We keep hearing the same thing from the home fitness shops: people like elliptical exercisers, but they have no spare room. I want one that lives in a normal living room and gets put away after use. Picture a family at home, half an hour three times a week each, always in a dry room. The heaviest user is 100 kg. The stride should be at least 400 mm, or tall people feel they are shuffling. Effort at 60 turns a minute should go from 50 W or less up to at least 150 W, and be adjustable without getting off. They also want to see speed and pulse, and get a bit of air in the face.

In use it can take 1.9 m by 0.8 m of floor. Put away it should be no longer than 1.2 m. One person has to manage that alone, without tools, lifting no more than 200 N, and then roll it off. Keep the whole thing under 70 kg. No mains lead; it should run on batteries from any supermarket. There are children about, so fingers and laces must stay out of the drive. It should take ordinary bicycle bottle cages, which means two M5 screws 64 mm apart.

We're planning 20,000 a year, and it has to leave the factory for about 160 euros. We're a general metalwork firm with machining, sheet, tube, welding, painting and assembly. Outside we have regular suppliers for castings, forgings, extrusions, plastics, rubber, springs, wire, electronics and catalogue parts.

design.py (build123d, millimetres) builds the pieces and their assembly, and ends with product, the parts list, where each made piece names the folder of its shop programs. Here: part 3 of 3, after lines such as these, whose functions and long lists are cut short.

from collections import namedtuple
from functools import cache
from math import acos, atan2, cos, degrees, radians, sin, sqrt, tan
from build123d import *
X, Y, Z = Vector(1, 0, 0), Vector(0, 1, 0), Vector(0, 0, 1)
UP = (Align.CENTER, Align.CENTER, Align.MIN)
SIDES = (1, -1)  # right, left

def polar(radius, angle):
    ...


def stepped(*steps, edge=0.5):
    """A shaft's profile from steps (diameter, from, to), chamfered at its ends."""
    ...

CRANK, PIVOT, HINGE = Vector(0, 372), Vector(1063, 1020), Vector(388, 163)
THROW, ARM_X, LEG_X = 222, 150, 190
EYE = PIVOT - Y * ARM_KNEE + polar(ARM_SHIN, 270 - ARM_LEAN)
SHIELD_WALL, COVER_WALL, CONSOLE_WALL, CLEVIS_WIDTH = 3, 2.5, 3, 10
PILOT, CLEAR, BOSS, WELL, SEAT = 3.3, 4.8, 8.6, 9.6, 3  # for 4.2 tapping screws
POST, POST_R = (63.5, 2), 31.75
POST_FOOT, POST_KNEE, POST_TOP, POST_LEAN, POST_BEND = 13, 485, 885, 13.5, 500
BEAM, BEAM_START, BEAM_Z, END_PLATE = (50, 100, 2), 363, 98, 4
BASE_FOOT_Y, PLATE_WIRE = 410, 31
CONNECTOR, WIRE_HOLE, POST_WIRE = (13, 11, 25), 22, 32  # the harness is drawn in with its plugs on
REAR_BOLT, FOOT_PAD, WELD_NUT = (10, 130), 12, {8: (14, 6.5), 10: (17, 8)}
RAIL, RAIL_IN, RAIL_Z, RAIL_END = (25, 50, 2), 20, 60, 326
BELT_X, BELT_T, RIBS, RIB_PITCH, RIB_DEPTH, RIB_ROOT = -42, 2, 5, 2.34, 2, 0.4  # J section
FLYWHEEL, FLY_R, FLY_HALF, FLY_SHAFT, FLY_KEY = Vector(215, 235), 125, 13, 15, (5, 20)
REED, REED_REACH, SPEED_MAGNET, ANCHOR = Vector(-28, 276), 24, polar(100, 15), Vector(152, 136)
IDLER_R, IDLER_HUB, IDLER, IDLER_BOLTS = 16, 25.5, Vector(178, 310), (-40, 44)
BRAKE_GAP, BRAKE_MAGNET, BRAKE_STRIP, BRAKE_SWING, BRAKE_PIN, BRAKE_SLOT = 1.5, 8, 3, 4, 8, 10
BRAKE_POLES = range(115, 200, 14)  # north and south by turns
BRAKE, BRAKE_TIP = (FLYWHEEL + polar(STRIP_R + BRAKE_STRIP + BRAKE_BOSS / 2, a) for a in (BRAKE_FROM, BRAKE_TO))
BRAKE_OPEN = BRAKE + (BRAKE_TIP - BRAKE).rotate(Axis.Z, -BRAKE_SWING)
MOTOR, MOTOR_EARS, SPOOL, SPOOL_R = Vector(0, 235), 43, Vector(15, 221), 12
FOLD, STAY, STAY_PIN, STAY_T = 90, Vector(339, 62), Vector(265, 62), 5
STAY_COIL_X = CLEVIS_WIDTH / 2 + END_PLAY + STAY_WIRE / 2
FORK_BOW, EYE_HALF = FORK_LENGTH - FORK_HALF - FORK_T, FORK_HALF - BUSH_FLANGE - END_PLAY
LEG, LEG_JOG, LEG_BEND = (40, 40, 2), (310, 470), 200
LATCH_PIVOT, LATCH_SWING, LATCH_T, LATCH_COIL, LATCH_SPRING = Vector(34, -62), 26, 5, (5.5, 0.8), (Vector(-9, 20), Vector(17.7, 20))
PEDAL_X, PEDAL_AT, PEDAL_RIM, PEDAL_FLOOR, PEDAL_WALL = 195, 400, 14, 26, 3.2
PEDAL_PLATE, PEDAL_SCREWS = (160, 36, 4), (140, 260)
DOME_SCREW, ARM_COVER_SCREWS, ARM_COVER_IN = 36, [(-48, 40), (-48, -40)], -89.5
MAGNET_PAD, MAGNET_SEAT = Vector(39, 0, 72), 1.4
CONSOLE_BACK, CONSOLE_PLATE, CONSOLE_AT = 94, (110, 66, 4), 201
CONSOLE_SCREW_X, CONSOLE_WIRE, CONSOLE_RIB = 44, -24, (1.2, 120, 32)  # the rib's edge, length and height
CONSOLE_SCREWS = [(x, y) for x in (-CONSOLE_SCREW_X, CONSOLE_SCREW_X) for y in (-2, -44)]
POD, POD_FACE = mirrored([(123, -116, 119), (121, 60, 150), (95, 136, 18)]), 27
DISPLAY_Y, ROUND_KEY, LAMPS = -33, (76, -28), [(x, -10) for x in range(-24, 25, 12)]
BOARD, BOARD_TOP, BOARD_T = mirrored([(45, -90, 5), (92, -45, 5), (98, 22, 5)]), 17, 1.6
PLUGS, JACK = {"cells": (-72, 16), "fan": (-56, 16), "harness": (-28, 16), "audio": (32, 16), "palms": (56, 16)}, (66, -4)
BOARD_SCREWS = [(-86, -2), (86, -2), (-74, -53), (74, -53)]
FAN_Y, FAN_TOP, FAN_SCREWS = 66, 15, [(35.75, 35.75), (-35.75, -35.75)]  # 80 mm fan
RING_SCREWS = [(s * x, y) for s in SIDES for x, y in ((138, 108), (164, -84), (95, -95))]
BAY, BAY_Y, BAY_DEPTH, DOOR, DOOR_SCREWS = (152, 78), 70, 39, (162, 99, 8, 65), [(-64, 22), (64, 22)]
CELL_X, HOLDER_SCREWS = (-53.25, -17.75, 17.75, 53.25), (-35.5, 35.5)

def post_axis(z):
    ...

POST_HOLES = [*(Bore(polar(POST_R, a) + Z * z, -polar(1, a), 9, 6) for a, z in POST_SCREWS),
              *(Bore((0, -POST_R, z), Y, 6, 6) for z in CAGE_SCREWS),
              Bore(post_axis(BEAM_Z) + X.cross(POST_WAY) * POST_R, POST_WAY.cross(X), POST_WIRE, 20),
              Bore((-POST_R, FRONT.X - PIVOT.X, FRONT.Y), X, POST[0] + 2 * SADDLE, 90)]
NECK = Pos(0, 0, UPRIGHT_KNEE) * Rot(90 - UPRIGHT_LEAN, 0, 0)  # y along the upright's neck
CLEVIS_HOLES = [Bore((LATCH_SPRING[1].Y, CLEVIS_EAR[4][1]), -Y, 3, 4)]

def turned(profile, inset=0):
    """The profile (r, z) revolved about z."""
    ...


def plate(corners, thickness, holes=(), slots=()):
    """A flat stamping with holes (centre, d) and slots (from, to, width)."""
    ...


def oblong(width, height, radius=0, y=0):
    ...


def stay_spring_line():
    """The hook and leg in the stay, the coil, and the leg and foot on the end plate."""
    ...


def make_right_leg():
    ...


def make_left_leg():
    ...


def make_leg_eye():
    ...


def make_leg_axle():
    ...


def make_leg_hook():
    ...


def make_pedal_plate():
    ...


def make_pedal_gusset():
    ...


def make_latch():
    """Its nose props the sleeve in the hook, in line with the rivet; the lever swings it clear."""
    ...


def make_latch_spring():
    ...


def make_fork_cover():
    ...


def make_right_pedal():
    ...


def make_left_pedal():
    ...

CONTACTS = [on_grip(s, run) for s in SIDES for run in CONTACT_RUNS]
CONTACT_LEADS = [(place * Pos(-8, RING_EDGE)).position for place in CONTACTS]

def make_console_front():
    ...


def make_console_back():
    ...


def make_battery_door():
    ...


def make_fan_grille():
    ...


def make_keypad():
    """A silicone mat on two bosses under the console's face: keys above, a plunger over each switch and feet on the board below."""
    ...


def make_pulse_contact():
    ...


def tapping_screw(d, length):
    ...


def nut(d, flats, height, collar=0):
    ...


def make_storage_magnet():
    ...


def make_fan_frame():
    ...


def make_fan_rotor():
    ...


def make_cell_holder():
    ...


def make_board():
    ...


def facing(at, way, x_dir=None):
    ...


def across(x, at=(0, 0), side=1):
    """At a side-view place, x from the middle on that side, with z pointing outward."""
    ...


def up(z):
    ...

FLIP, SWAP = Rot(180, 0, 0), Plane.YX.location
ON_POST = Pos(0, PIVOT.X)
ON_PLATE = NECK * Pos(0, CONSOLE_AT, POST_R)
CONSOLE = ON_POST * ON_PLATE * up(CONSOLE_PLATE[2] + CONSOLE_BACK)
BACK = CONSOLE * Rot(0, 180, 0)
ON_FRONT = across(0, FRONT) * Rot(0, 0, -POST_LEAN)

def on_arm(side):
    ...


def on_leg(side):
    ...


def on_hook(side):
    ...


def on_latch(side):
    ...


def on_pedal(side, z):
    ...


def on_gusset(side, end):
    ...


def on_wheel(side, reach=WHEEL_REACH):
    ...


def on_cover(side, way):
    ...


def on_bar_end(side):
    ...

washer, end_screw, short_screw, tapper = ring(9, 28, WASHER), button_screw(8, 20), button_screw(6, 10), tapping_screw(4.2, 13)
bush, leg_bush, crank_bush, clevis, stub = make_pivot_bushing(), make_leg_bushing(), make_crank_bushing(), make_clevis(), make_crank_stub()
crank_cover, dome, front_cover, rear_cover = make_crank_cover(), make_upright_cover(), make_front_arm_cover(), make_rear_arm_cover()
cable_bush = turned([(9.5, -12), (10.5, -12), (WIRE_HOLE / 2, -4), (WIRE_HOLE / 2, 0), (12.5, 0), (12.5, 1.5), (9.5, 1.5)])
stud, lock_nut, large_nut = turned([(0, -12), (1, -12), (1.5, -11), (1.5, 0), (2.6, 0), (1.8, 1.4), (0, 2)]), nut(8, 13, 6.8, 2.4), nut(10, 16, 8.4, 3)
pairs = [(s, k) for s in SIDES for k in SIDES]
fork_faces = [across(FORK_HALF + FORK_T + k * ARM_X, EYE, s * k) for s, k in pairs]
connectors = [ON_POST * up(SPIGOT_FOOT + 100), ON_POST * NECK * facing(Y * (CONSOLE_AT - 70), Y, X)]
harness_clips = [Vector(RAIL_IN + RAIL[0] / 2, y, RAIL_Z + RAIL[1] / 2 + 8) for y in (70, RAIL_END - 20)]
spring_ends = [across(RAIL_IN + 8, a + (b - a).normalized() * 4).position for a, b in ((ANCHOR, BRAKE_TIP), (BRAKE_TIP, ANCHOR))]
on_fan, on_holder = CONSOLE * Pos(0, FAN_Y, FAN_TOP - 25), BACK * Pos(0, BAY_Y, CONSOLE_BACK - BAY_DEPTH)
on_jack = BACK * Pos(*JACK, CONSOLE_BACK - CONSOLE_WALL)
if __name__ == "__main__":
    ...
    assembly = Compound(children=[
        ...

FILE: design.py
        *[on_cover(s, 1) * front_cover for s in SIDES],  # Front arm cover
        *[on_cover(s, -1) * rear_cover for s in SIDES],  # Rear arm cover
        *[on_cover(s, 1) * Pos(*p, SEAT) * tapping_screw(4.2, 32) for s in SIDES for p in ARM_COVER_SCREWS],  # Arm cover screw
        *[on_cover(s, -1) * Pos(MAGNET_PAD) * make_storage_magnet() for s in SIDES],  # Storage magnet
        *[on_cover(s, -1) * Pos(MAGNET_PAD) * up(MAGNET_SEAT) * tapping_screw(2.9, 8) for s in SIDES],  # Magnet screw
        on_leg(1) * make_right_leg(),  # Right leg-1
        on_leg(-1) * make_left_leg(),  # Left leg-1
        *[across(ARM_X, EYE, s) * make_leg_eye() for s in SIDES],  # Leg eye
        *[across(ARM_X, EYE, s) * make_leg_axle() for s in SIDES],  # Leg axle
        *[across(EYE_HALF + k * ARM_X, EYE, s * k) * FLIP * leg_bush for s, k in pairs],  # Leg bushing
        *[face * make_fork_cover() for face in fork_faces],  # Fork cover
        *[on_hook(s) * make_leg_hook() for s in SIDES],  # Leg hook
        *[on_latch(s) * up(-LATCH_T / 2) * make_latch() for s in SIDES],  # Latch
        *[on_latch(s) * facing(LATCH_SPRING[0], X) * make_latch_spring() for s in SIDES],  # Latch spring
        *[on_latch(s) * SWAP * facing(CLEVIS_HOLES[0].at, Y) * stud for s in SIDES],  # Spring stud
        *[on_pedal(s, LEG[1] / 2) * Pos(0, k * PEDAL_SCREWS[1] / 2) * make_pedal_plate() for s, k in pairs],  # Pedal plate
        *[on_gusset(s, k) * up(-PEDAL_PLATE[2] / 2) * make_pedal_gusset() for s, k in pairs],  # Pedal gusset
        on_pedal(1, PEDAL_RIM) * make_right_pedal(),  # Right pedal-1
        on_pedal(-1, PEDAL_RIM) * make_left_pedal(),  # Left pedal-1
        *[on_pedal(s, LEG[1] / 2) * p * FLIP * tapping_screw(4.2, 16) for s in SIDES for p in GridLocations(*PEDAL_SCREWS, 2, 2)],  # Pedal screw
        CONSOLE * make_console_front(),  # Console front-1
        BACK * make_console_back(),  # Console back-1
        on_jack * turned([(0, -16), (4.5, -16), (4.5, 0), (3, 0), (3, 7), (1.8, 7), (1.8, -8), (0, -8)]),  # Audio jack-1
        on_jack * up(CONSOLE_WALL) * nut(6, 10, 3.2),  # Jack nut-1
        *[place * cable_bush for place in (facing((0, BEAM_START - END_PLATE, BEAM_Z + PLATE_WIRE), -Y), CONSOLE * Pos(0, CONSOLE_WIRE, CONSOLE_WALL - CONSOLE_BACK))],  # Cable bush
        *[place * Box(*CONNECTOR) for place in connectors],  # Harness connector
        *[facing(at - Y * 7, Y, X) * plate(oblong(16, 16, 2), 14, [((0, 0), 9)]) for at in harness_clips],  # Harness clip
        *[BACK * Pos(*p, SEAT) * tapper for p in RING_SCREWS],  # Shell screw
        *[ON_POST * ON_PLATE * Pos(p) * FLIP * tapper for p in CONSOLE_SCREWS],  # Console screw
        CONSOLE * up(POD_FACE) * make_fan_grille(),  # Fan grille-1
        CONSOLE * up(POD_FACE - CONSOLE_WALL) * make_keypad(),  # Keypad-1
        CONSOLE * up(BOARD_TOP - BOARD_T) * make_board(),  # Board-1
        CONSOLE * Pos(0, DISPLAY_Y, BOARD_TOP) * Box(132, 30, POD_FACE - CONSOLE_WALL - BOARD_TOP - 0.3, align=UP),  # Display-1
        *[CONSOLE * Pos(*p, BOARD_TOP - BOARD_T) * FLIP * tapping_screw(2.9, 8) for p in BOARD_SCREWS],  # Board screw
        *[CONSOLE * place * make_pulse_contact() for place in CONTACTS],  # Pulse contact
        on_fan * make_fan_frame(),  # Fan frame-1
        on_fan * make_fan_rotor(),  # Fan rotor-1
        *[on_fan * Pos(p) * FLIP * tapping_screw(4.2, 32) for p in FAN_SCREWS],  # Fan screw
        on_holder * make_cell_holder(),  # Cell holder-1
        *[on_holder * Pos(x, 0, 2) * tapper for x in HOLDER_SCREWS],  # Cell holder screw
        *[on_holder * Pos(x, 0, 19.1) * Rot(90 + 180 * k, 0, 0) * turned(stepped((34.2, -30.75, 29.25), (9, 29.25, 30.75))) for k, x in enumerate(CELL_X)],  # Cell
        BACK * up(CONSOLE_BACK) * make_battery_door(),  # Battery door-1
        *[BACK * Pos(*p, CONSOLE_BACK + COVER_WALL) * tapper for p in DOOR_SCREWS],  # Door screw
    ])

    def copies(name, *numbers):
        return [f"{name}-{n}" for n in numbers]

    def numbered(n, *names):
        return [f"{name}-{n}" for name in names]

    def put(names, way=None, travel=80):
        return {"put": [names] if isinstance(names, str) else names, **({"from": way, "travel": travel} if way else {})}

    def each(names, way, travel=80):
        return [put(name, way, travel) for name in names]

    def both(name, first=1, travel=80):
        return [put(f"{name}-{first}", X, travel), put(f"{name}-{first + 1}", -X, travel)]

    def group(name, steps, way, travel):
        return [{"group": name, "steps": steps}, put("@" + name, way, travel)]

    def hinge(name, on, place, axis=-X, **more):
        return {"name": name, "type": "hinge", "on": on, "moves": name, "at": place.position, "axis": axis, **more}

    def joined(how, first, *others):
        return [[other, first, how] for other in others]

    hands = [(1, 1, "Right"), (-1, 2, "Left")]
    toward_user, up_face = Plane(CONSOLE).z_dir, Plane(CONSOLE).y_dir
    nipple = [SPOOL + polar(SPOOL_R + 0.75, 280 - turn) for turn in range(90)]
    spool_turn = min(range(90), key=lambda turn: abs((nipple[turn] - BRAKE_OPEN).length - (nipple[0] - BRAKE_TIP).length))

    def crank_steps(s, n):
        out, four = X * s, range(4 * n - 3, 4 * n + 1)
        crank = [put(f"Crank arm-{n}"), *each([f"Crank pin-{n}", *copies("Crank stub", 2 * n - 1, 2 * n), copies("Crank spacer", *four), f"Crank cover-{n}"], out, 140),
                 *each([f"Inner crank cover-{n}", copies("Crank cover screw", *four)], -out)]
        return [*group(f"crank {n}", crank, out, 80), *each([f"Hub cover-{n}", copies("Hub screw washer", *four), copies("Hub screw", *four)], out)]

    def linkage_steps(s, n, hand):
        out, a, b = X * s, 2 * n - 1, 2 * n
        ahead, above, tip = Plane(on_leg(s)).y_dir, Plane(on_leg(s)).z_dir, Plane(on_bar_end(s)).z_dir
        bar = [put(f"{hand} handlebar-1"), {"put": [f"{hand} grip-1"], "along": f"{hand} handlebar-1"}, put(f"Bar cap-{n}", tip)]
        sleeve = [put(f"Crank sleeve-{n}"), put(f"Crank bushing-{a}", out), put(f"Crank bushing-{b}", -out)]
        leg = [put(f"{hand} leg-1"), put(f"Leg eye-{n}", ahead), put(f"Leg hook-{n}", -ahead), put(f"Clevis-{n}", -above), put(copies("Pedal plate", a, b), above),
               put(copies("Pedal gusset", a, b), out), put(f"Leg bushing-{a}", out), put(f"Leg bushing-{b}", -out), *group(f"sleeve {n}", sleeve, -above - ahead * 0.03, 130),
               put(f"Latch-{n}", -above - ahead * 0.3), put(f"Rivet-{n}", X), put(f"Latch spring-{n}", -above), put(f"Spring stud-{n}", ahead, 15),
               put(f"{hand} pedal-1", above), put(copies("Pedal screw", *range(4 * n - 3, 4 * n + 1)), -above)]
        side = [put(f"Swing arm-{n}"), put(f"Arm tube-{n}", -out, 140), put(f"Fork-{n}", -Z), put(f"Pivot bushing-{4 + n}", out), put(f"Pivot bushing-{6 + n}", -out),
                *group(f"handlebar {n}", bar, Z, 80), put(copies("Bar nut", a, b), Y), put(copies("Bar bolt", a, b), -Y),
                *group(f"leg {n}", leg, -Y, 100), *each([f"Leg axle-{n}", f"Fork cover-{a}", *numbered(6 + a, "End washer", "End screw")], out),
                *each([f"Fork cover-{b}", *numbered(6 + b, "End washer", "End screw")], -out)]
        return [*group(f"linkage {n}", side, out, 320), *each(numbered(n, "Pivot wave washer", "End washer", "End screw", "Crank wave washer", "Sleeve cover"), out),
                *each(numbered(4 + n, "End washer", "End screw"), out), *each(numbered(n, "Rear arm cover", "Storage magnet", "Magnet screw"), -Y),
                *each([f"Front arm cover-{n}", copies("Arm cover screw", a, b)], Y)]

    magnets = copies("Brake magnet", *range(1, len(BRAKE_POLES) + 1))
    brake = [put("Brake strip-1"), put("Brake pivot-1", Z), put("Brake tip-1", -Y), put(magnets, X)]
    wheel = [put("Flywheel-1"), put("Flywheel band-1", X), put("Band pin-1", Y), put("Band pin-2", -Y)]
    pulley = [put("Crank hub-2"), *each(["Pulley-1", copies("Pulley washer", 1, 2, 3, 4), copies("Pulley screw", 1, 2, 3, 4), "Speed magnet-1"], X)]
    flywheel = [put("Flywheel shaft-1"), put(numbered(2, "Flywheel bearing flange", "Flywheel bearing inner"), X), put("Key-1", Y),
                *group("banded wheel", wheel, X, 80), *each([numbered(1, "Flywheel bearing flange", "Flywheel bearing inner"), "Snap ring-1"], X)]
    frame = [put("Mast-1"), put("Bearing housing-1", X, 120), *both("Flywheel plate"), *both("Rail"), put("Rear bracket-1", -Y), put(copies("Rear nut", 1, 2), Y),
             put("Handle core-1", -Y + Z * 0.2, 320), *both("Cheek"),
             put(numbered(1, "Crank bearing outer", "Crank bearing inner"), X), put("Crank shaft-1", -X, 200), put(numbered(2, "Crank bearing outer", "Crank bearing inner"), -X), *both("Crank ring"),
             *group("brake", brake, Z, 300), put("Brake bolt-1", -X), *each(numbered(1, "Brake nut", "Brake pin", "Anchor pin", "Brake spring"), X), put(copies("Pin retainer", 1, 2), X),
             *each(numbered(1, "Reed switch", "Reed screw"), -X), put(copies("Harness clip", 1, 2), Z, 30),
             *group("flywheel", flywheel, Y, 300), put(copies("Flange screw", 1, 2), X), put(copies("Flange screw", 3, 4), -X),
             *each(["Idler bracket-1", copies("Tension washer", 1, 2), copies("Tension screw", 1, 2), ["Idler hub-1", "Idler-1"], "Idler screw-1"], -X), put("Tension bolt-1", -Y, 130),
             *group("pulley", pulley, -X, 100), put("Belt-1", -X),
             put("Crank hub-1", X), *both("Crank washer"), *both("Crank screw"), *each([["Resistance motor-1", "Motor spool-1"], copies("Motor screw", 1, 2)], X)]
    front = [put("Front stabilizer-1"), put(copies("Wheel bracket", 1, 2), Y),
             *(step for n in (1, 2) for step in group(f"wheel {n}", [put(f"Wheel-{n}"), put(f"Wheel sleeve-{n}", X)], -Z, 80)),
             *both("Wheel screw"), put("Wheel nut-1", -X, 40), put("Wheel nut-2", X, 40), *both("Front cap")]
    rear = [put("Rear stabilizer-1"), put(copies("Rear sleeve", 1, 2), -Y, 130), *each([copies("Foot nut", 1, 2), copies("Levelling foot", 1, 2)], -Z), *both("Rear cap")]
    upright = [put("Upright-1"), put("Spigot-1", -Z), put("Upright tube-1", X, 120), put("Console plate-1", toward_user), *each(["Harness connector-2", "Tube plug-1"], up_face, 100), *both("Pivot bushing", 3)]
    console = [put("Console front-1"), *each(["Fan grille-1", copies("Pulse contact", 1, 2, 3, 4)], toward_user), put("Keypad-1", -toward_user),
               *group("board", [put("Board-1"), put("Display-1", toward_user)], -toward_user, 80),
               *each([copies("Board screw", 1, 2, 3, 4), ["Fan frame-1", "Fan rotor-1"], copies("Fan screw", 1, 2)], -toward_user),
               *group("back", [put("Console back-1"), put(["Audio jack-1", "Cable bush-2"], toward_user), put("Jack nut-1", -toward_user)], -toward_user, 80),
               *each([copies("Shell screw", *range(1, 7)), "Cell holder-1", copies("Cell holder screw", 1, 2), copies("Cell", 1, 2, 3, 4), "Battery door-1", copies("Door screw", 1, 2)], -toward_user)]

    order = [put("Post-1"), *each(["Beam-1", "End plate-1", "Clevis-3"], -Y), put("Hinge tube-1", Z), put("Saddle-1", Y), *each(["Foot nut-3", "Levelling foot-3"], -Z),
             *both("Pivot bushing"), put("Cable bush-1", -Y), put("Harness connector-1", Z),
             put("Stay-1", -Y), *each(["Stay spring-1", "Stay pivot-1"], X), put("Pivot clip-1", -Y, 15), put("Latch button-1", -Z, 30),
             *group("front stabilizer", front, Y, 100), put(copies("Front bolt", 1, 2), Plane(ON_FRONT).x_dir, 100), put(copies("Front nut", 1, 2), -Plane(ON_FRONT).x_dir, 40),
             *group("frame", frame, Z, 200), put("Hinge axle-1", X, 120), *both("End washer", 3), *both("End screw", 3),
             put(copies("Stay spacer", 1, 2), -Z, 45), put("Stay pin-1", -X, 120), put("Stay nut-1", X, 30),
             *each(["Left shield-1", copies("Shield screw", 8, 9, 10, 11)], -X, 130), *each(["Right shield-1", copies("Shield screw", *range(1, 8))], X, 130),
             *group("rear stabilizer", rear, -Y, 160), put(copies("Rear bolt", 1, 2), -Y, 150), *crank_steps(1, 1), *crank_steps(-1, 2),
             *group("upright", upright, Z, 160), *(put(f"Post screw-{n}", -b.along) for n, b in enumerate(POST_HOLES[:3], 1)),
             *group("bottle holder", [put("Bottle holder-1"), put(copies("Holder tab", 1, 2), Y)], -Y, 80), put(copies("Holder screw", 1, 2), -Y, 30),
             *both("Upright cover"), put(copies("Upright cover screw", 1, 2), X), put(copies("Upright cover screw", 3, 4), -X),
             *group("console", console, toward_user, 80), put(copies("Console screw", 1, 2, 3, 4), -toward_user), put("Pivot axle-1", X, 400),
             *(step for hand in hands for step in linkage_steps(*hand))]

    joins = [*joined("weld", "Post-1", "Beam-1", "Saddle-1"), *joined("weld", "Beam-1", "End plate-1", "Hinge tube-1", "Foot nut-3"),  # MIG; nuts by projection
             ["Clevis-3", "End plate-1", "weld"], ["Bearing housing-1", "Mast-1", "weld"], *joined("weld", "Handle core-1", "Mast-1", "Rear bracket-1"),
             *joined("weld", "Upright-1", "Spigot-1", "Upright tube-1", "Console plate-1"), *joined("weld", "Brake strip-1", "Brake pivot-1", "Brake tip-1"),
             *joined("glue", "Brake strip-1", *magnets), ["Speed magnet-1", "Pulley-1", "glue"], ["Flywheel band-1", "Flywheel-1", "glue"],
             *joined("press", "Flywheel-1", *copies("Band pin", 1, 2)), *joined("snap", "Crank shaft-1", *copies("Crank ring", 1, 2)), ["Pivot clip-1", "Stay pivot-1", "snap"],
             ["Brake pin-1", "Brake tip-1", "press"], ["Anchor pin-1", "Flywheel plate-1", "press"], ["Latch button-1", "Stay-1", "press"],
             ["Pin retainer-1", "Anchor pin-1", "press"], ["Pin retainer-2", "Brake pin-1", "press"], ["Snap ring-1", "Flywheel shaft-1", "snap"], ["Tube plug-1", "Upright-1", "press"],
             ["Cable bush-1", "End plate-1", "press"], ["Cable bush-2", "Console back-1", "press"], ["Display-1", "Board-1", "solder"],
             *joined("glue", "Console front-1", "Fan grille-1", *copies("Pulse contact", 1, 2, 3, 4)), *joined("glue", "Rail-1", *copies("Harness clip", 1, 2))]
    bodies = {"base": [], "stay": ["Stay-1", "Latch button-1"], "idler": ["Idler-1"], "spool": ["Motor spool-1"], "fan": ["Fan rotor-1"],
              "frame": [*numbered(1, "Rear stabilizer", "Rear bracket", "Mast", "Handle core", "Bearing housing", "Hinge axle", "Stay pin", "Stay nut", "Belt",
                                  "Idler bracket", "Idler hub", "Idler screw", "Anchor pin", "Brake spring", "Brake bolt", "Brake nut", "Resistance motor",
                                  "Reed switch", "Reed screw", "Tension bolt", "Pin retainer", "Right shield", "Left shield"), *copies("Flange screw", 1, 2, 3, 4), *copies("Shield screw", *range(1, 12))],
              "crank": ["Crank shaft-1", "Pulley-1", "Speed magnet-1", *(c for n in range(1, 9) for c in numbered(n, "Hub screw", "Hub screw washer", "Crank spacer", "Crank cover screw")),
                        *(c for n in range(1, 5) for c in numbered(n, "Pulley screw", "Pulley washer", "Crank stub"))],
              "flywheel": numbered(1, "Flywheel", "Flywheel band", "Flywheel shaft", "Key", "Snap ring") + copies("Band pin", 1, 2) + copies("Flywheel bearing inner", 1, 2),
              "brake": numbered(1, "Brake strip", "Brake pivot", "Brake tip", "Brake pin") + ["Pin retainer-2", *magnets]}
    joints = [hinge("frame", "base", across(0, HINGE), range=[0, FOLD], after={"crank": 0}, holds_by="hand"),
              hinge("crank", "frame", across(0, CRANK), after={"frame": 0}), hinge("stay", "base", across(0, STAY)),
              hinge("flywheel", "frame", across(0, FLYWHEEL)), hinge("idler", "frame", across(BELT_X, IDLER)),
              hinge("spool", "frame", across(RAIL_IN + 16, SPOOL), range=[0, spool_turn], holds_by=["Motor spool-1", "Resistance motor-1"]),
              hinge("brake", "frame", across(0, BRAKE), range=[0, BRAKE_SWING]), hinge("fan", "base", on_fan * up(10), toward_user)]
    loops = [{"between": ["stay", "frame"], "type": "slot", "at": across(0, STAY_PIN).position, "axis": X, "along": Y}]
    stops = [*({"joint": "frame", "at": at, "between": ["Stay pin-1", "Stay-1"]} for at in (0, FOLD)),
             *({"joint": "spool", "at": at, "between": ["Brake pin-1", "Flywheel plate-1"]} for at in (0, spool_turn))]
    (hook, _), _, (foot, _) = stay_spring_line()
    stay_tips = [(across(STAY_COIL_X, STAY) * Pos(tip)).position for tip in (foot[-1], hook[0])]
    springs = [{"copy": "Brake spring-1", "from": ["frame", spring_ends[0]], "to": ["brake", spring_ends[1]]},
               {"copy": "Stay spring-1", "from": ["base", stay_tips[0]], "to": ["stay", stay_tips[1]]}]
    for s, n, hand in hands:
        arm, leg, latch, wheel = (f"{hand.lower()} {body}" for body in ("arm", "leg", "latch", "wheel"))
        two = 2 * n - 1, 2 * n
        joins += [*joined("weld", f"Rail-{n}", "Mast-1", "Rear bracket-1", f"Cheek-{n}", f"Flywheel plate-{n}"), [f"Rear nut-{n}", "Rear bracket-1", "weld"],
                  [f"Foot nut-{n}", "Rear stabilizer-1", "weld"], [f"Rear sleeve-{n}", "Rear stabilizer-1", "weld"], [f"Wheel bracket-{n}", "Front stabilizer-1", "weld"], [f"Holder tab-{n}", "Bottle holder-1", "weld"],
                  *joined("weld", f"Crank arm-{n}", f"Crank pin-{n}", *copies("Crank stub", *two)), *joined("weld", f"Swing arm-{n}", f"Arm tube-{n}", f"Fork-{n}"),
                  *joined("weld", f"Crank arm-{n}", *copies("Crank spacer", 4 * n - 2, 4 * n)), *([f"Crank spacer-{2 * k - 1}", f"Crank stub-{k}", "weld"] for k in two),
                  *joined("weld", f"{hand} leg-1", *numbered(n, "Leg eye", "Leg hook", "Clevis"), *copies("Pedal plate", *two), *copies("Pedal gusset", *two)),
                  *([f"Pedal gusset-{k}", f"Pedal plate-{k}", "weld"] for k in two),
                  [f"Front cap-{n}", "Front stabilizer-1", "press"], [f"Rear cap-{n}", "Rear stabilizer-1", "press"],
                  [f"Pivot bushing-{n}", "Hinge tube-1", "press"], [f"Pivot bushing-{2 + n}", "Upright tube-1", "press"],
                  *joined("press", f"Arm tube-{n}", *copies("Pivot bushing", 4 + n, 6 + n)), *joined("press", f"Leg eye-{n}", *copies("Leg bushing", *two)),
                  *joined("press", f"Crank sleeve-{n}", *copies("Crank bushing", *two)), *joined("press", f"{hand} handlebar-1", f"{hand} grip-1", f"Bar cap-{n}"),
                  [f"Crank bearing inner-{n}", "Crank shaft-1", "press"], [f"Spring stud-{n}", f"Clevis-{n}", "press"]]
        bodies["frame"] += [*numbered(n, "Rail", "Cheek", "Flywheel plate", "Rear cap", "Rear sleeve", "Rear bolt", "Rear nut", "Foot nut", "Levelling foot", "Stay spacer", "Motor screw",
                                      "Crank bearing outer", "Flywheel bearing flange", "Tension screw", "Tension washer", "Harness clip"), *numbered(2 + n, "End washer", "End screw")]
        bodies["crank"] += [*numbered(n, "Crank bearing inner", "Crank hub", "Crank arm", "Crank pin", "Crank cover", "Inner crank cover", "Hub cover", "Crank ring", "Crank wave washer", "Sleeve cover"),
                            *numbered(n, "Crank washer", "Crank screw"), *numbered(4 + n, "End washer", "End screw")]
        bodies[arm] = [*numbered(n, "Swing arm", "Arm tube", "Fork", "Bar cap", "Front arm cover", "Rear arm cover", "Storage magnet", "Magnet screw", "Leg axle"),
                       f"{hand} handlebar-1", f"{hand} grip-1", *copies("Pivot bushing", 4 + n, 6 + n),
                       *(c for k in two for c in numbered(k, "Bar bolt", "Bar nut", "Arm cover screw", "Fork cover") + numbered(6 + k, "End washer", "End screw"))]
        bodies[leg] = [*numbered(n, "Leg eye", "Leg hook", "Clevis", "Rivet", "Latch spring", "Spring stud", "Crank sleeve"), f"{hand} leg-1", f"{hand} pedal-1",
                       *(c for k in two for c in numbered(k, "Leg bushing", "Crank bushing", "Pedal plate", "Pedal gusset")), *copies("Pedal screw", *range(4 * n - 3, 4 * n + 1))]
        bodies[latch], bodies[wheel] = [f"Latch-{n}"], [f"Wheel-{n}"]
        joints += [hinge(arm, "base", on_arm(s)), hinge(leg, arm, on_leg(s)), hinge(latch, leg, on_latch(s), range=[0, LATCH_SWING]), hinge(wheel, "base", on_wheel(s))]
        loops += [{"between": [leg, "crank"], "at": on_hook(s).position, "axis": X}]
        stops += [{"joint": latch, "at": at, "between": [f"Latch-{n}", f"Clevis-{n}"]} for at in (0, LATCH_SWING)]
        springs += [{"copy": f"Latch spring-{n}", "from": [latch, (on_latch(s) * Pos(LATCH_SPRING[0])).position], "to": [leg, (on_latch(s) * Pos(LATCH_SPRING[1])).position]}]

    made = {("mild steel S235", "#b4b8bd paint"): "Post, Beam, End plate, Hinge tube, Saddle, Front stabilizer, Wheel bracket, Rear stabilizer, Rear sleeve, Upright, Spigot, Upright tube, "
                                                  "Console plate, Rail, Rear bracket, Cheek, Mast, Handle core, Bearing housing, Flywheel plate, Crank stub, Swing arm, Arm tube, "
                                                  "Right handlebar, Left handlebar, Leg eye",
            ("structural steel S355", "#b4b8bd paint"): "Crank arm, Crank spacer, Crank pin, Fork, Right leg, Left leg, Leg hook, Pedal plate, Pedal gusset",
            ("steel DC01", "#b4b8bd paint"): "Clevis",
            ("mild steel S235", "black paint"): "Bottle holder, Holder tab",
            ("mild steel S235", "zinc steel"): "Stay, Idler bracket, Brake strip, Brake pivot, Brake tip, Latch, Crank sleeve, Wheel sleeve",
            ("steel C45", "blackened steel"): "Hinge axle, Pivot axle, Leg axle, Crank shaft, Crank hub, Flywheel shaft",
            ("bolt steel 23MnB4", "zinc steel"): "Rear bolt",
            ("cast iron", "cast iron"): "Flywheel",
            ("aluminium 6063-T6", "aluminium"): "Flywheel band",
            ("spring steel", "steel"): "Brake spring, Latch spring, Stay spring",
            ("stainless steel 304", "stainless steel"): "Pulse contact",
            ("HIPS", "#d5d7da plastic"): "Right shield, Left shield, Crank cover, Inner crank cover",
            ("ABS", "#d5d7da plastic"): "Upright cover, Front arm cover, Rear arm cover, Console front, Console back, Battery door",
            ("ABS", "#85898f plastic"): "Hub cover, Sleeve cover, Fork cover",
            ("ABS", "#5a5d62 plastic"): "Fan grille",
            ("PP", "#85898f plastic"): "Right pedal, Left pedal, Wheel",
            ("TPE", "#85898f plastic"): "Front cap, Rear cap, Bar cap, Latch button",
            ("PA6", "black plastic"): "Pivot bushing, Leg bushing, Crank bushing",
            ("PA6-GF30", "black plastic"): "Pulley",
            ("silicone", "#85898f rubber"): "Keypad",
            ("FR4", "green"): "Board"}
    bought = {"RIVET 6x10": "Rivet", "ISO7380 M10x65": "Wheel screw", "ISO7380 M10x80": "Front bolt", "ISO7040 M10": "Wheel nut, Front nut, Stay nut",
              "ISO4762 M10x110": "Stay pin", "DIN6799 5": "Pivot clip", "ISO7380 M8x50": "Brake bolt", "ISO7040 M8": "Brake nut, Bar nut", "ISO7380 M8x45": "Bar bolt",
              "ISO4017 M8x120": "Tension bolt", "ISO7380 M6x12": "Tension screw", "ISO7089 M6": "Tension washer", "ISO2338 8x70": "Brake pin",
              "ISO7380 M8x30": "Idler screw", "ISO7380 M8x20": "End screw, Crank screw", "ISO7380 M8x12": "Post screw", "ISO4762 M8x45": "Hub screw", "ISO7380 M6x16": "Pulley screw",
              "ISO7380 M6x10": "Flange screw", "ISO7380 M5x12": "Holder screw", "TAPPING 4.2x16": "Pedal screw", "TAPPING 4.2x32": "Fan screw, Arm cover screw, Crank cover screw",
              "TAPPING 4.2x13": "Motor screw, Reed screw, Shield screw, Shell screw, Console screw, Cell holder screw, Door screw",
              "TAPPING 2.9x8": "Board screw, Magnet screw", "ISO7380 M4x8": "Upright cover screw", "ISO7089 M8": "Hub screw washer", "MAGNET 10x4": "Speed magnet",
              "ISO4035 M6x0.75": "Jack nut", "BEARING 6005": "Crank bearing outer, Crank bearing inner"}
    units = [("End washer", "extra large washer ISO 7094 M8", "steel", "zinc steel", 13), ("Crank washer", "thick washer DIN 6340 M8", "steel", "blackened steel", 11),
             ("Pivot wave washer", "wave spring 21 x 28, 50 N", "spring steel", "steel", 1), ("Crank wave washer", "wave spring 21 x 30, 50 N", "spring steel", "steel", 2),
             ("Stay pivot", "grooved clevis pin 6 x 32", "steel", "zinc steel", 9), ("Pin retainer", "push-on retaining washer 8", "spring steel", "blackened steel", 1),
             ("Harness clip", "self-adhesive cable clip 9", "PA6", "black plastic", 2),
             ("Cable bush", "push-in cable bush 22", "PA6", "black plastic", 2), ("Harness connector", "in-line plug and socket, 8 ways, 3 mm pitch", "PA6", "white plastic", 4),
             ("Spring stud", "grooved drive stud ISO 8746 3 x 12", "steel", "zinc steel", 1), ("Pulley washer", "large washer ISO 7093 M6", "steel", "zinc steel", 3), ("Crank ring", "circlip DIN 471 25", "spring steel", "blackened steel", 2),
             ("Foot nut", "weld nut DIN 929 M8", "steel", "#b4b8bd paint", 6), ("Rear nut", "weld nut DIN 929 M10", "steel", "#b4b8bd paint", 10),
             ("Levelling foot", "levelling foot M8 x 46, pad 52", "steel", "black plastic", 45), ("Stay spacer", "nylon spacer 10.5 x 18 x 17", "PA6", "black plastic", 3),
             ("Key", "parallel key DIN 6885 A 5 x 5 x 20", "steel", "steel", 4), ("Snap ring", "circlip DIN 471 15", "spring steel", "blackened steel", 1),
             ("Band pin", "spring pin ISO 8752 4 x 16", "spring steel", "blackened steel", 1), ("Anchor pin", "spring pin ISO 8752 8 x 20", "spring steel", "blackened steel", 5),
             ("Flywheel bearing flange, Flywheel bearing inner", "two-bolt flange ball bearing unit, bore 15", "steel", "zinc steel", 45),
             ("Belt", "ribbed belt 5 PJ 1092", "rubber", "black rubber", 45), ("Idler hub, Idler", "flat idler pulley 32 on a ball bearing", "steel", "zinc steel", 35),
             ("Brake magnet", "ferrite arc magnet 30 x 24 x 8", "ferrite", "dark grey", 28), ("Storage magnet", "ferrite channel magnet 24 x 40", "ferrite", "dark grey", 20),
             ("Resistance motor, Motor spool", "worm gear motor 6 V 2 W with cable spool and potentiometer", "plastic", "white plastic", 70),
             ("Reed switch", "reed switch in a screw-on holder", "plastic", "black plastic", 5), ("Tube plug", "ribbed tube plug 63.5", "HDPE", "#85898f plastic", 13),
             ("Display", "LCD module 132 x 30, 3.3 V, I2C", "glass", "#9aa892 plastic", 35), ("Fan frame, Fan rotor", "fan 80 x 80 x 25, 6 V 1 W", "plastic", "black plastic", 35),
             *((f"{hand} grip", f"foam grip sleeve, bore 30, wall 5, 605 long, {hand.lower()}", "foam", "#6b6e73 foam", 45) for *_, hand in hands),
             ("Audio jack", "panel stereo socket 3.5 mm", "plastic", "black plastic", 3),
             ("Cell holder", "battery holder for 4 D cells", "PP", "black plastic", 50), ("Cell", "D cell LR20 1.5 V", "steel", "#b87333 paint", 140)]
    pieces = {name: {"folder": name.lower().replace(" ", "_"), "material": material, "finish": finish} for (material, finish), names in made.items() for name in names.split(", ")}
    pieces |= {name: {"bought": size} for size, names in bought.items() for name in names.split(", ")}
    pieces |= {name: dict(zip(("bought", "material", "finish", "grams"), unit)) for names, *unit in units for name in names.split(", ")}
    for name, male, d, pitch, start, end in (("Foot nut", False, 8, 1.25, 0, WELD_NUT[8][1]), ("Rear nut", False, 10, 1.5, 0, WELD_NUT[10][1]), ("Audio jack", True, 6, 0.75, 0, 7),
                                             ("Levelling foot", True, 8, 1.25, FOOT_PAD, 58)):
        pieces[name]["threads"] = [{"male": male, "d": d, "pitch": pitch, "from": Z * start, "to": Z * end}]
    pieces["Snap ring"]["flexible"] = pieces["Crank ring"]["flexible"] = True
    pieces["Idler hub"]["grams"], pieces["Motor spool"]["grams"] = 18, 4

    def cable(d, *runs, finish="black rubber"):
        """Runs are (body, place, points)."""
        points = [(body, (place * Pos(p)).position) for body, place, run in runs for p in run]
        ways = [(after[1] - before[1]).normalized() for before, after in zip([points[0], *points], [*points[1:], points[-1]])]
        return {"d": d, "finish": finish, "through": [[*point, way] for point, way in zip(points, ways)]}

    def to_plug(name):
        return "base", CONSOLE, [(*PLUGS[name], -8), (*PLUGS[name], BOARD_TOP - BOARD_T)]

    socket_end = Z * CONNECTOR[2] / 2
    slack = [(34, 328, 101), (38, 332, 128), (37, 334, 156), (23, 338, 170), (8, 341, 156), (4, 342, 139)]  # this loop straightens as the frame folds
    harness = [("frame", Pos(), [*(at + Y * y for at in harness_clips for y in (-10, 0, 10)), *slack[:3]]),
               ("base", Pos(), [*slack[3:], (0, BEAM_START - 12, BEAM_Z + PLATE_WIRE), (0, BEAM_START + 30, BEAM_Z + PLATE_WIRE), (0, 500, BEAM_Z), (0, 900, BEAM_Z + 12)]),
               ("base", ON_POST, [POST_HOLES[5].at, post_axis(130), post_axis(300), post_axis(POST_KNEE) - Y * 3, Z * 700]), ("base", connectors[0], [-socket_end])]
    cables = [cable(1.5, ("spool", across(RAIL_IN + 26), nipple[:1]), ("brake", across(RAIL_IN + 26), [BRAKE_TIP]), finish="steel"),
              cable(5, ("frame", Pos(), [(32, 20, 200), (32, 20, 150), (32, 40, 98)]), *harness),  # five cores: motor and potentiometer
              cable(6, ("base", connectors[0], [socket_end]), ("base", ON_POST, [Z * 950, (0, 22, PIVOT.Y), Z * 1090, Z * 1130]),  # this and the next have seven cores
                    ("base", ON_POST * NECK, [Y * 65]), ("base", connectors[1], [-socket_end])),
              cable(6, ("base", connectors[1], [socket_end]), ("base", ON_POST * ON_PLATE, [(0, CONSOLE_WIRE - 20, -POST_R), (0, CONSOLE_WIRE, -10), (0, CONSOLE_WIRE, 23)]), to_plug("harness")),
              cable(3, ("frame", across(RAIL_IN + 4.5, REED, -1), [(REED_REACH, -15), (REED_REACH, -70)]),  # this and the next three have two cores
                    ("frame", Pos(), [(20, -52, 125), (32, -25, 100), (32, 40, 94)]), *harness),
              cable(3, ("base", on_holder, [(0, -33, 0), (0, -33, -14)]), ("base", CONSOLE, [(-55, 18, -26)]), to_plug("cells")),
              cable(3, ("base", on_fan, [(-40, -28, 2), (-50, -34, -4)]), to_plug("fan")),
              cable(3, ("base", on_jack, [-Z * 16, -Z * 34]), to_plug("audio")),
              *(cable(1.2, ("base", CONSOLE, [p, p - Z * 14, (p.X / abs(p.X) * 146, 90, 0), (p.X / abs(p.X) * 100, 92, 0), (p.X / abs(p.X) * 60, 30, -20)]), to_plug("palms"))
                for p in CONTACT_LEADS)]

    product = {
        "name": "folding elliptical exerciser",
        "yearly": 20000,
        "pieces": pieces, "bodies": bodies, "joins": joins, "joints": joints, "loops": loops, "stops": stops, "springs": springs, "cables": cables, "order": order,
        "couples": [{"follows": "flywheel", "drive": "crank", "between": ["Flywheel shaft-1", "Pulley-1"], "belt": "Belt-1"},
                    {"follows": "idler", "drive": "crank", "between": ["Idler-1", "Pulley-1"], "belt": "Belt-1", "crossed": True},
                    {"follows": "brake", "drive": "spool", "ratio": BRAKE_SWING / spool_turn, "cable": True}],
        "carries": [{"on": ["Right pedal-1"], "newtons": 1110}],
        "spec": {"size": [1580, 690, 1640], "grams": 61500, "volts": 6, "watts": 3, "rpm": 650,
                 "work": [{"drive": "spool", "by": "motor", "out": "brake", "travel": BRAKE_SWING, "rated": 1000}],
                 "loads": [{"on": "Left pedal-1", "newtons": 1110, "way": -Z}, {"on": "Right grip-1", "newtons": 250, "way": -Y}, {"joint": "crank", "newton_metres": 60}]},
        "show": [{"light": True, "seconds": 0.3}, {"move": {"crank": 360, "frame": 0, "spool": spool_turn, "fan": 1800}, "seconds": 2.8, "steady": True},
                 {"move": {"crank": 720, "frame": 0, "spool": 0, "fan": 3600}, "seconds": 2.8, "steady": True}],
    }
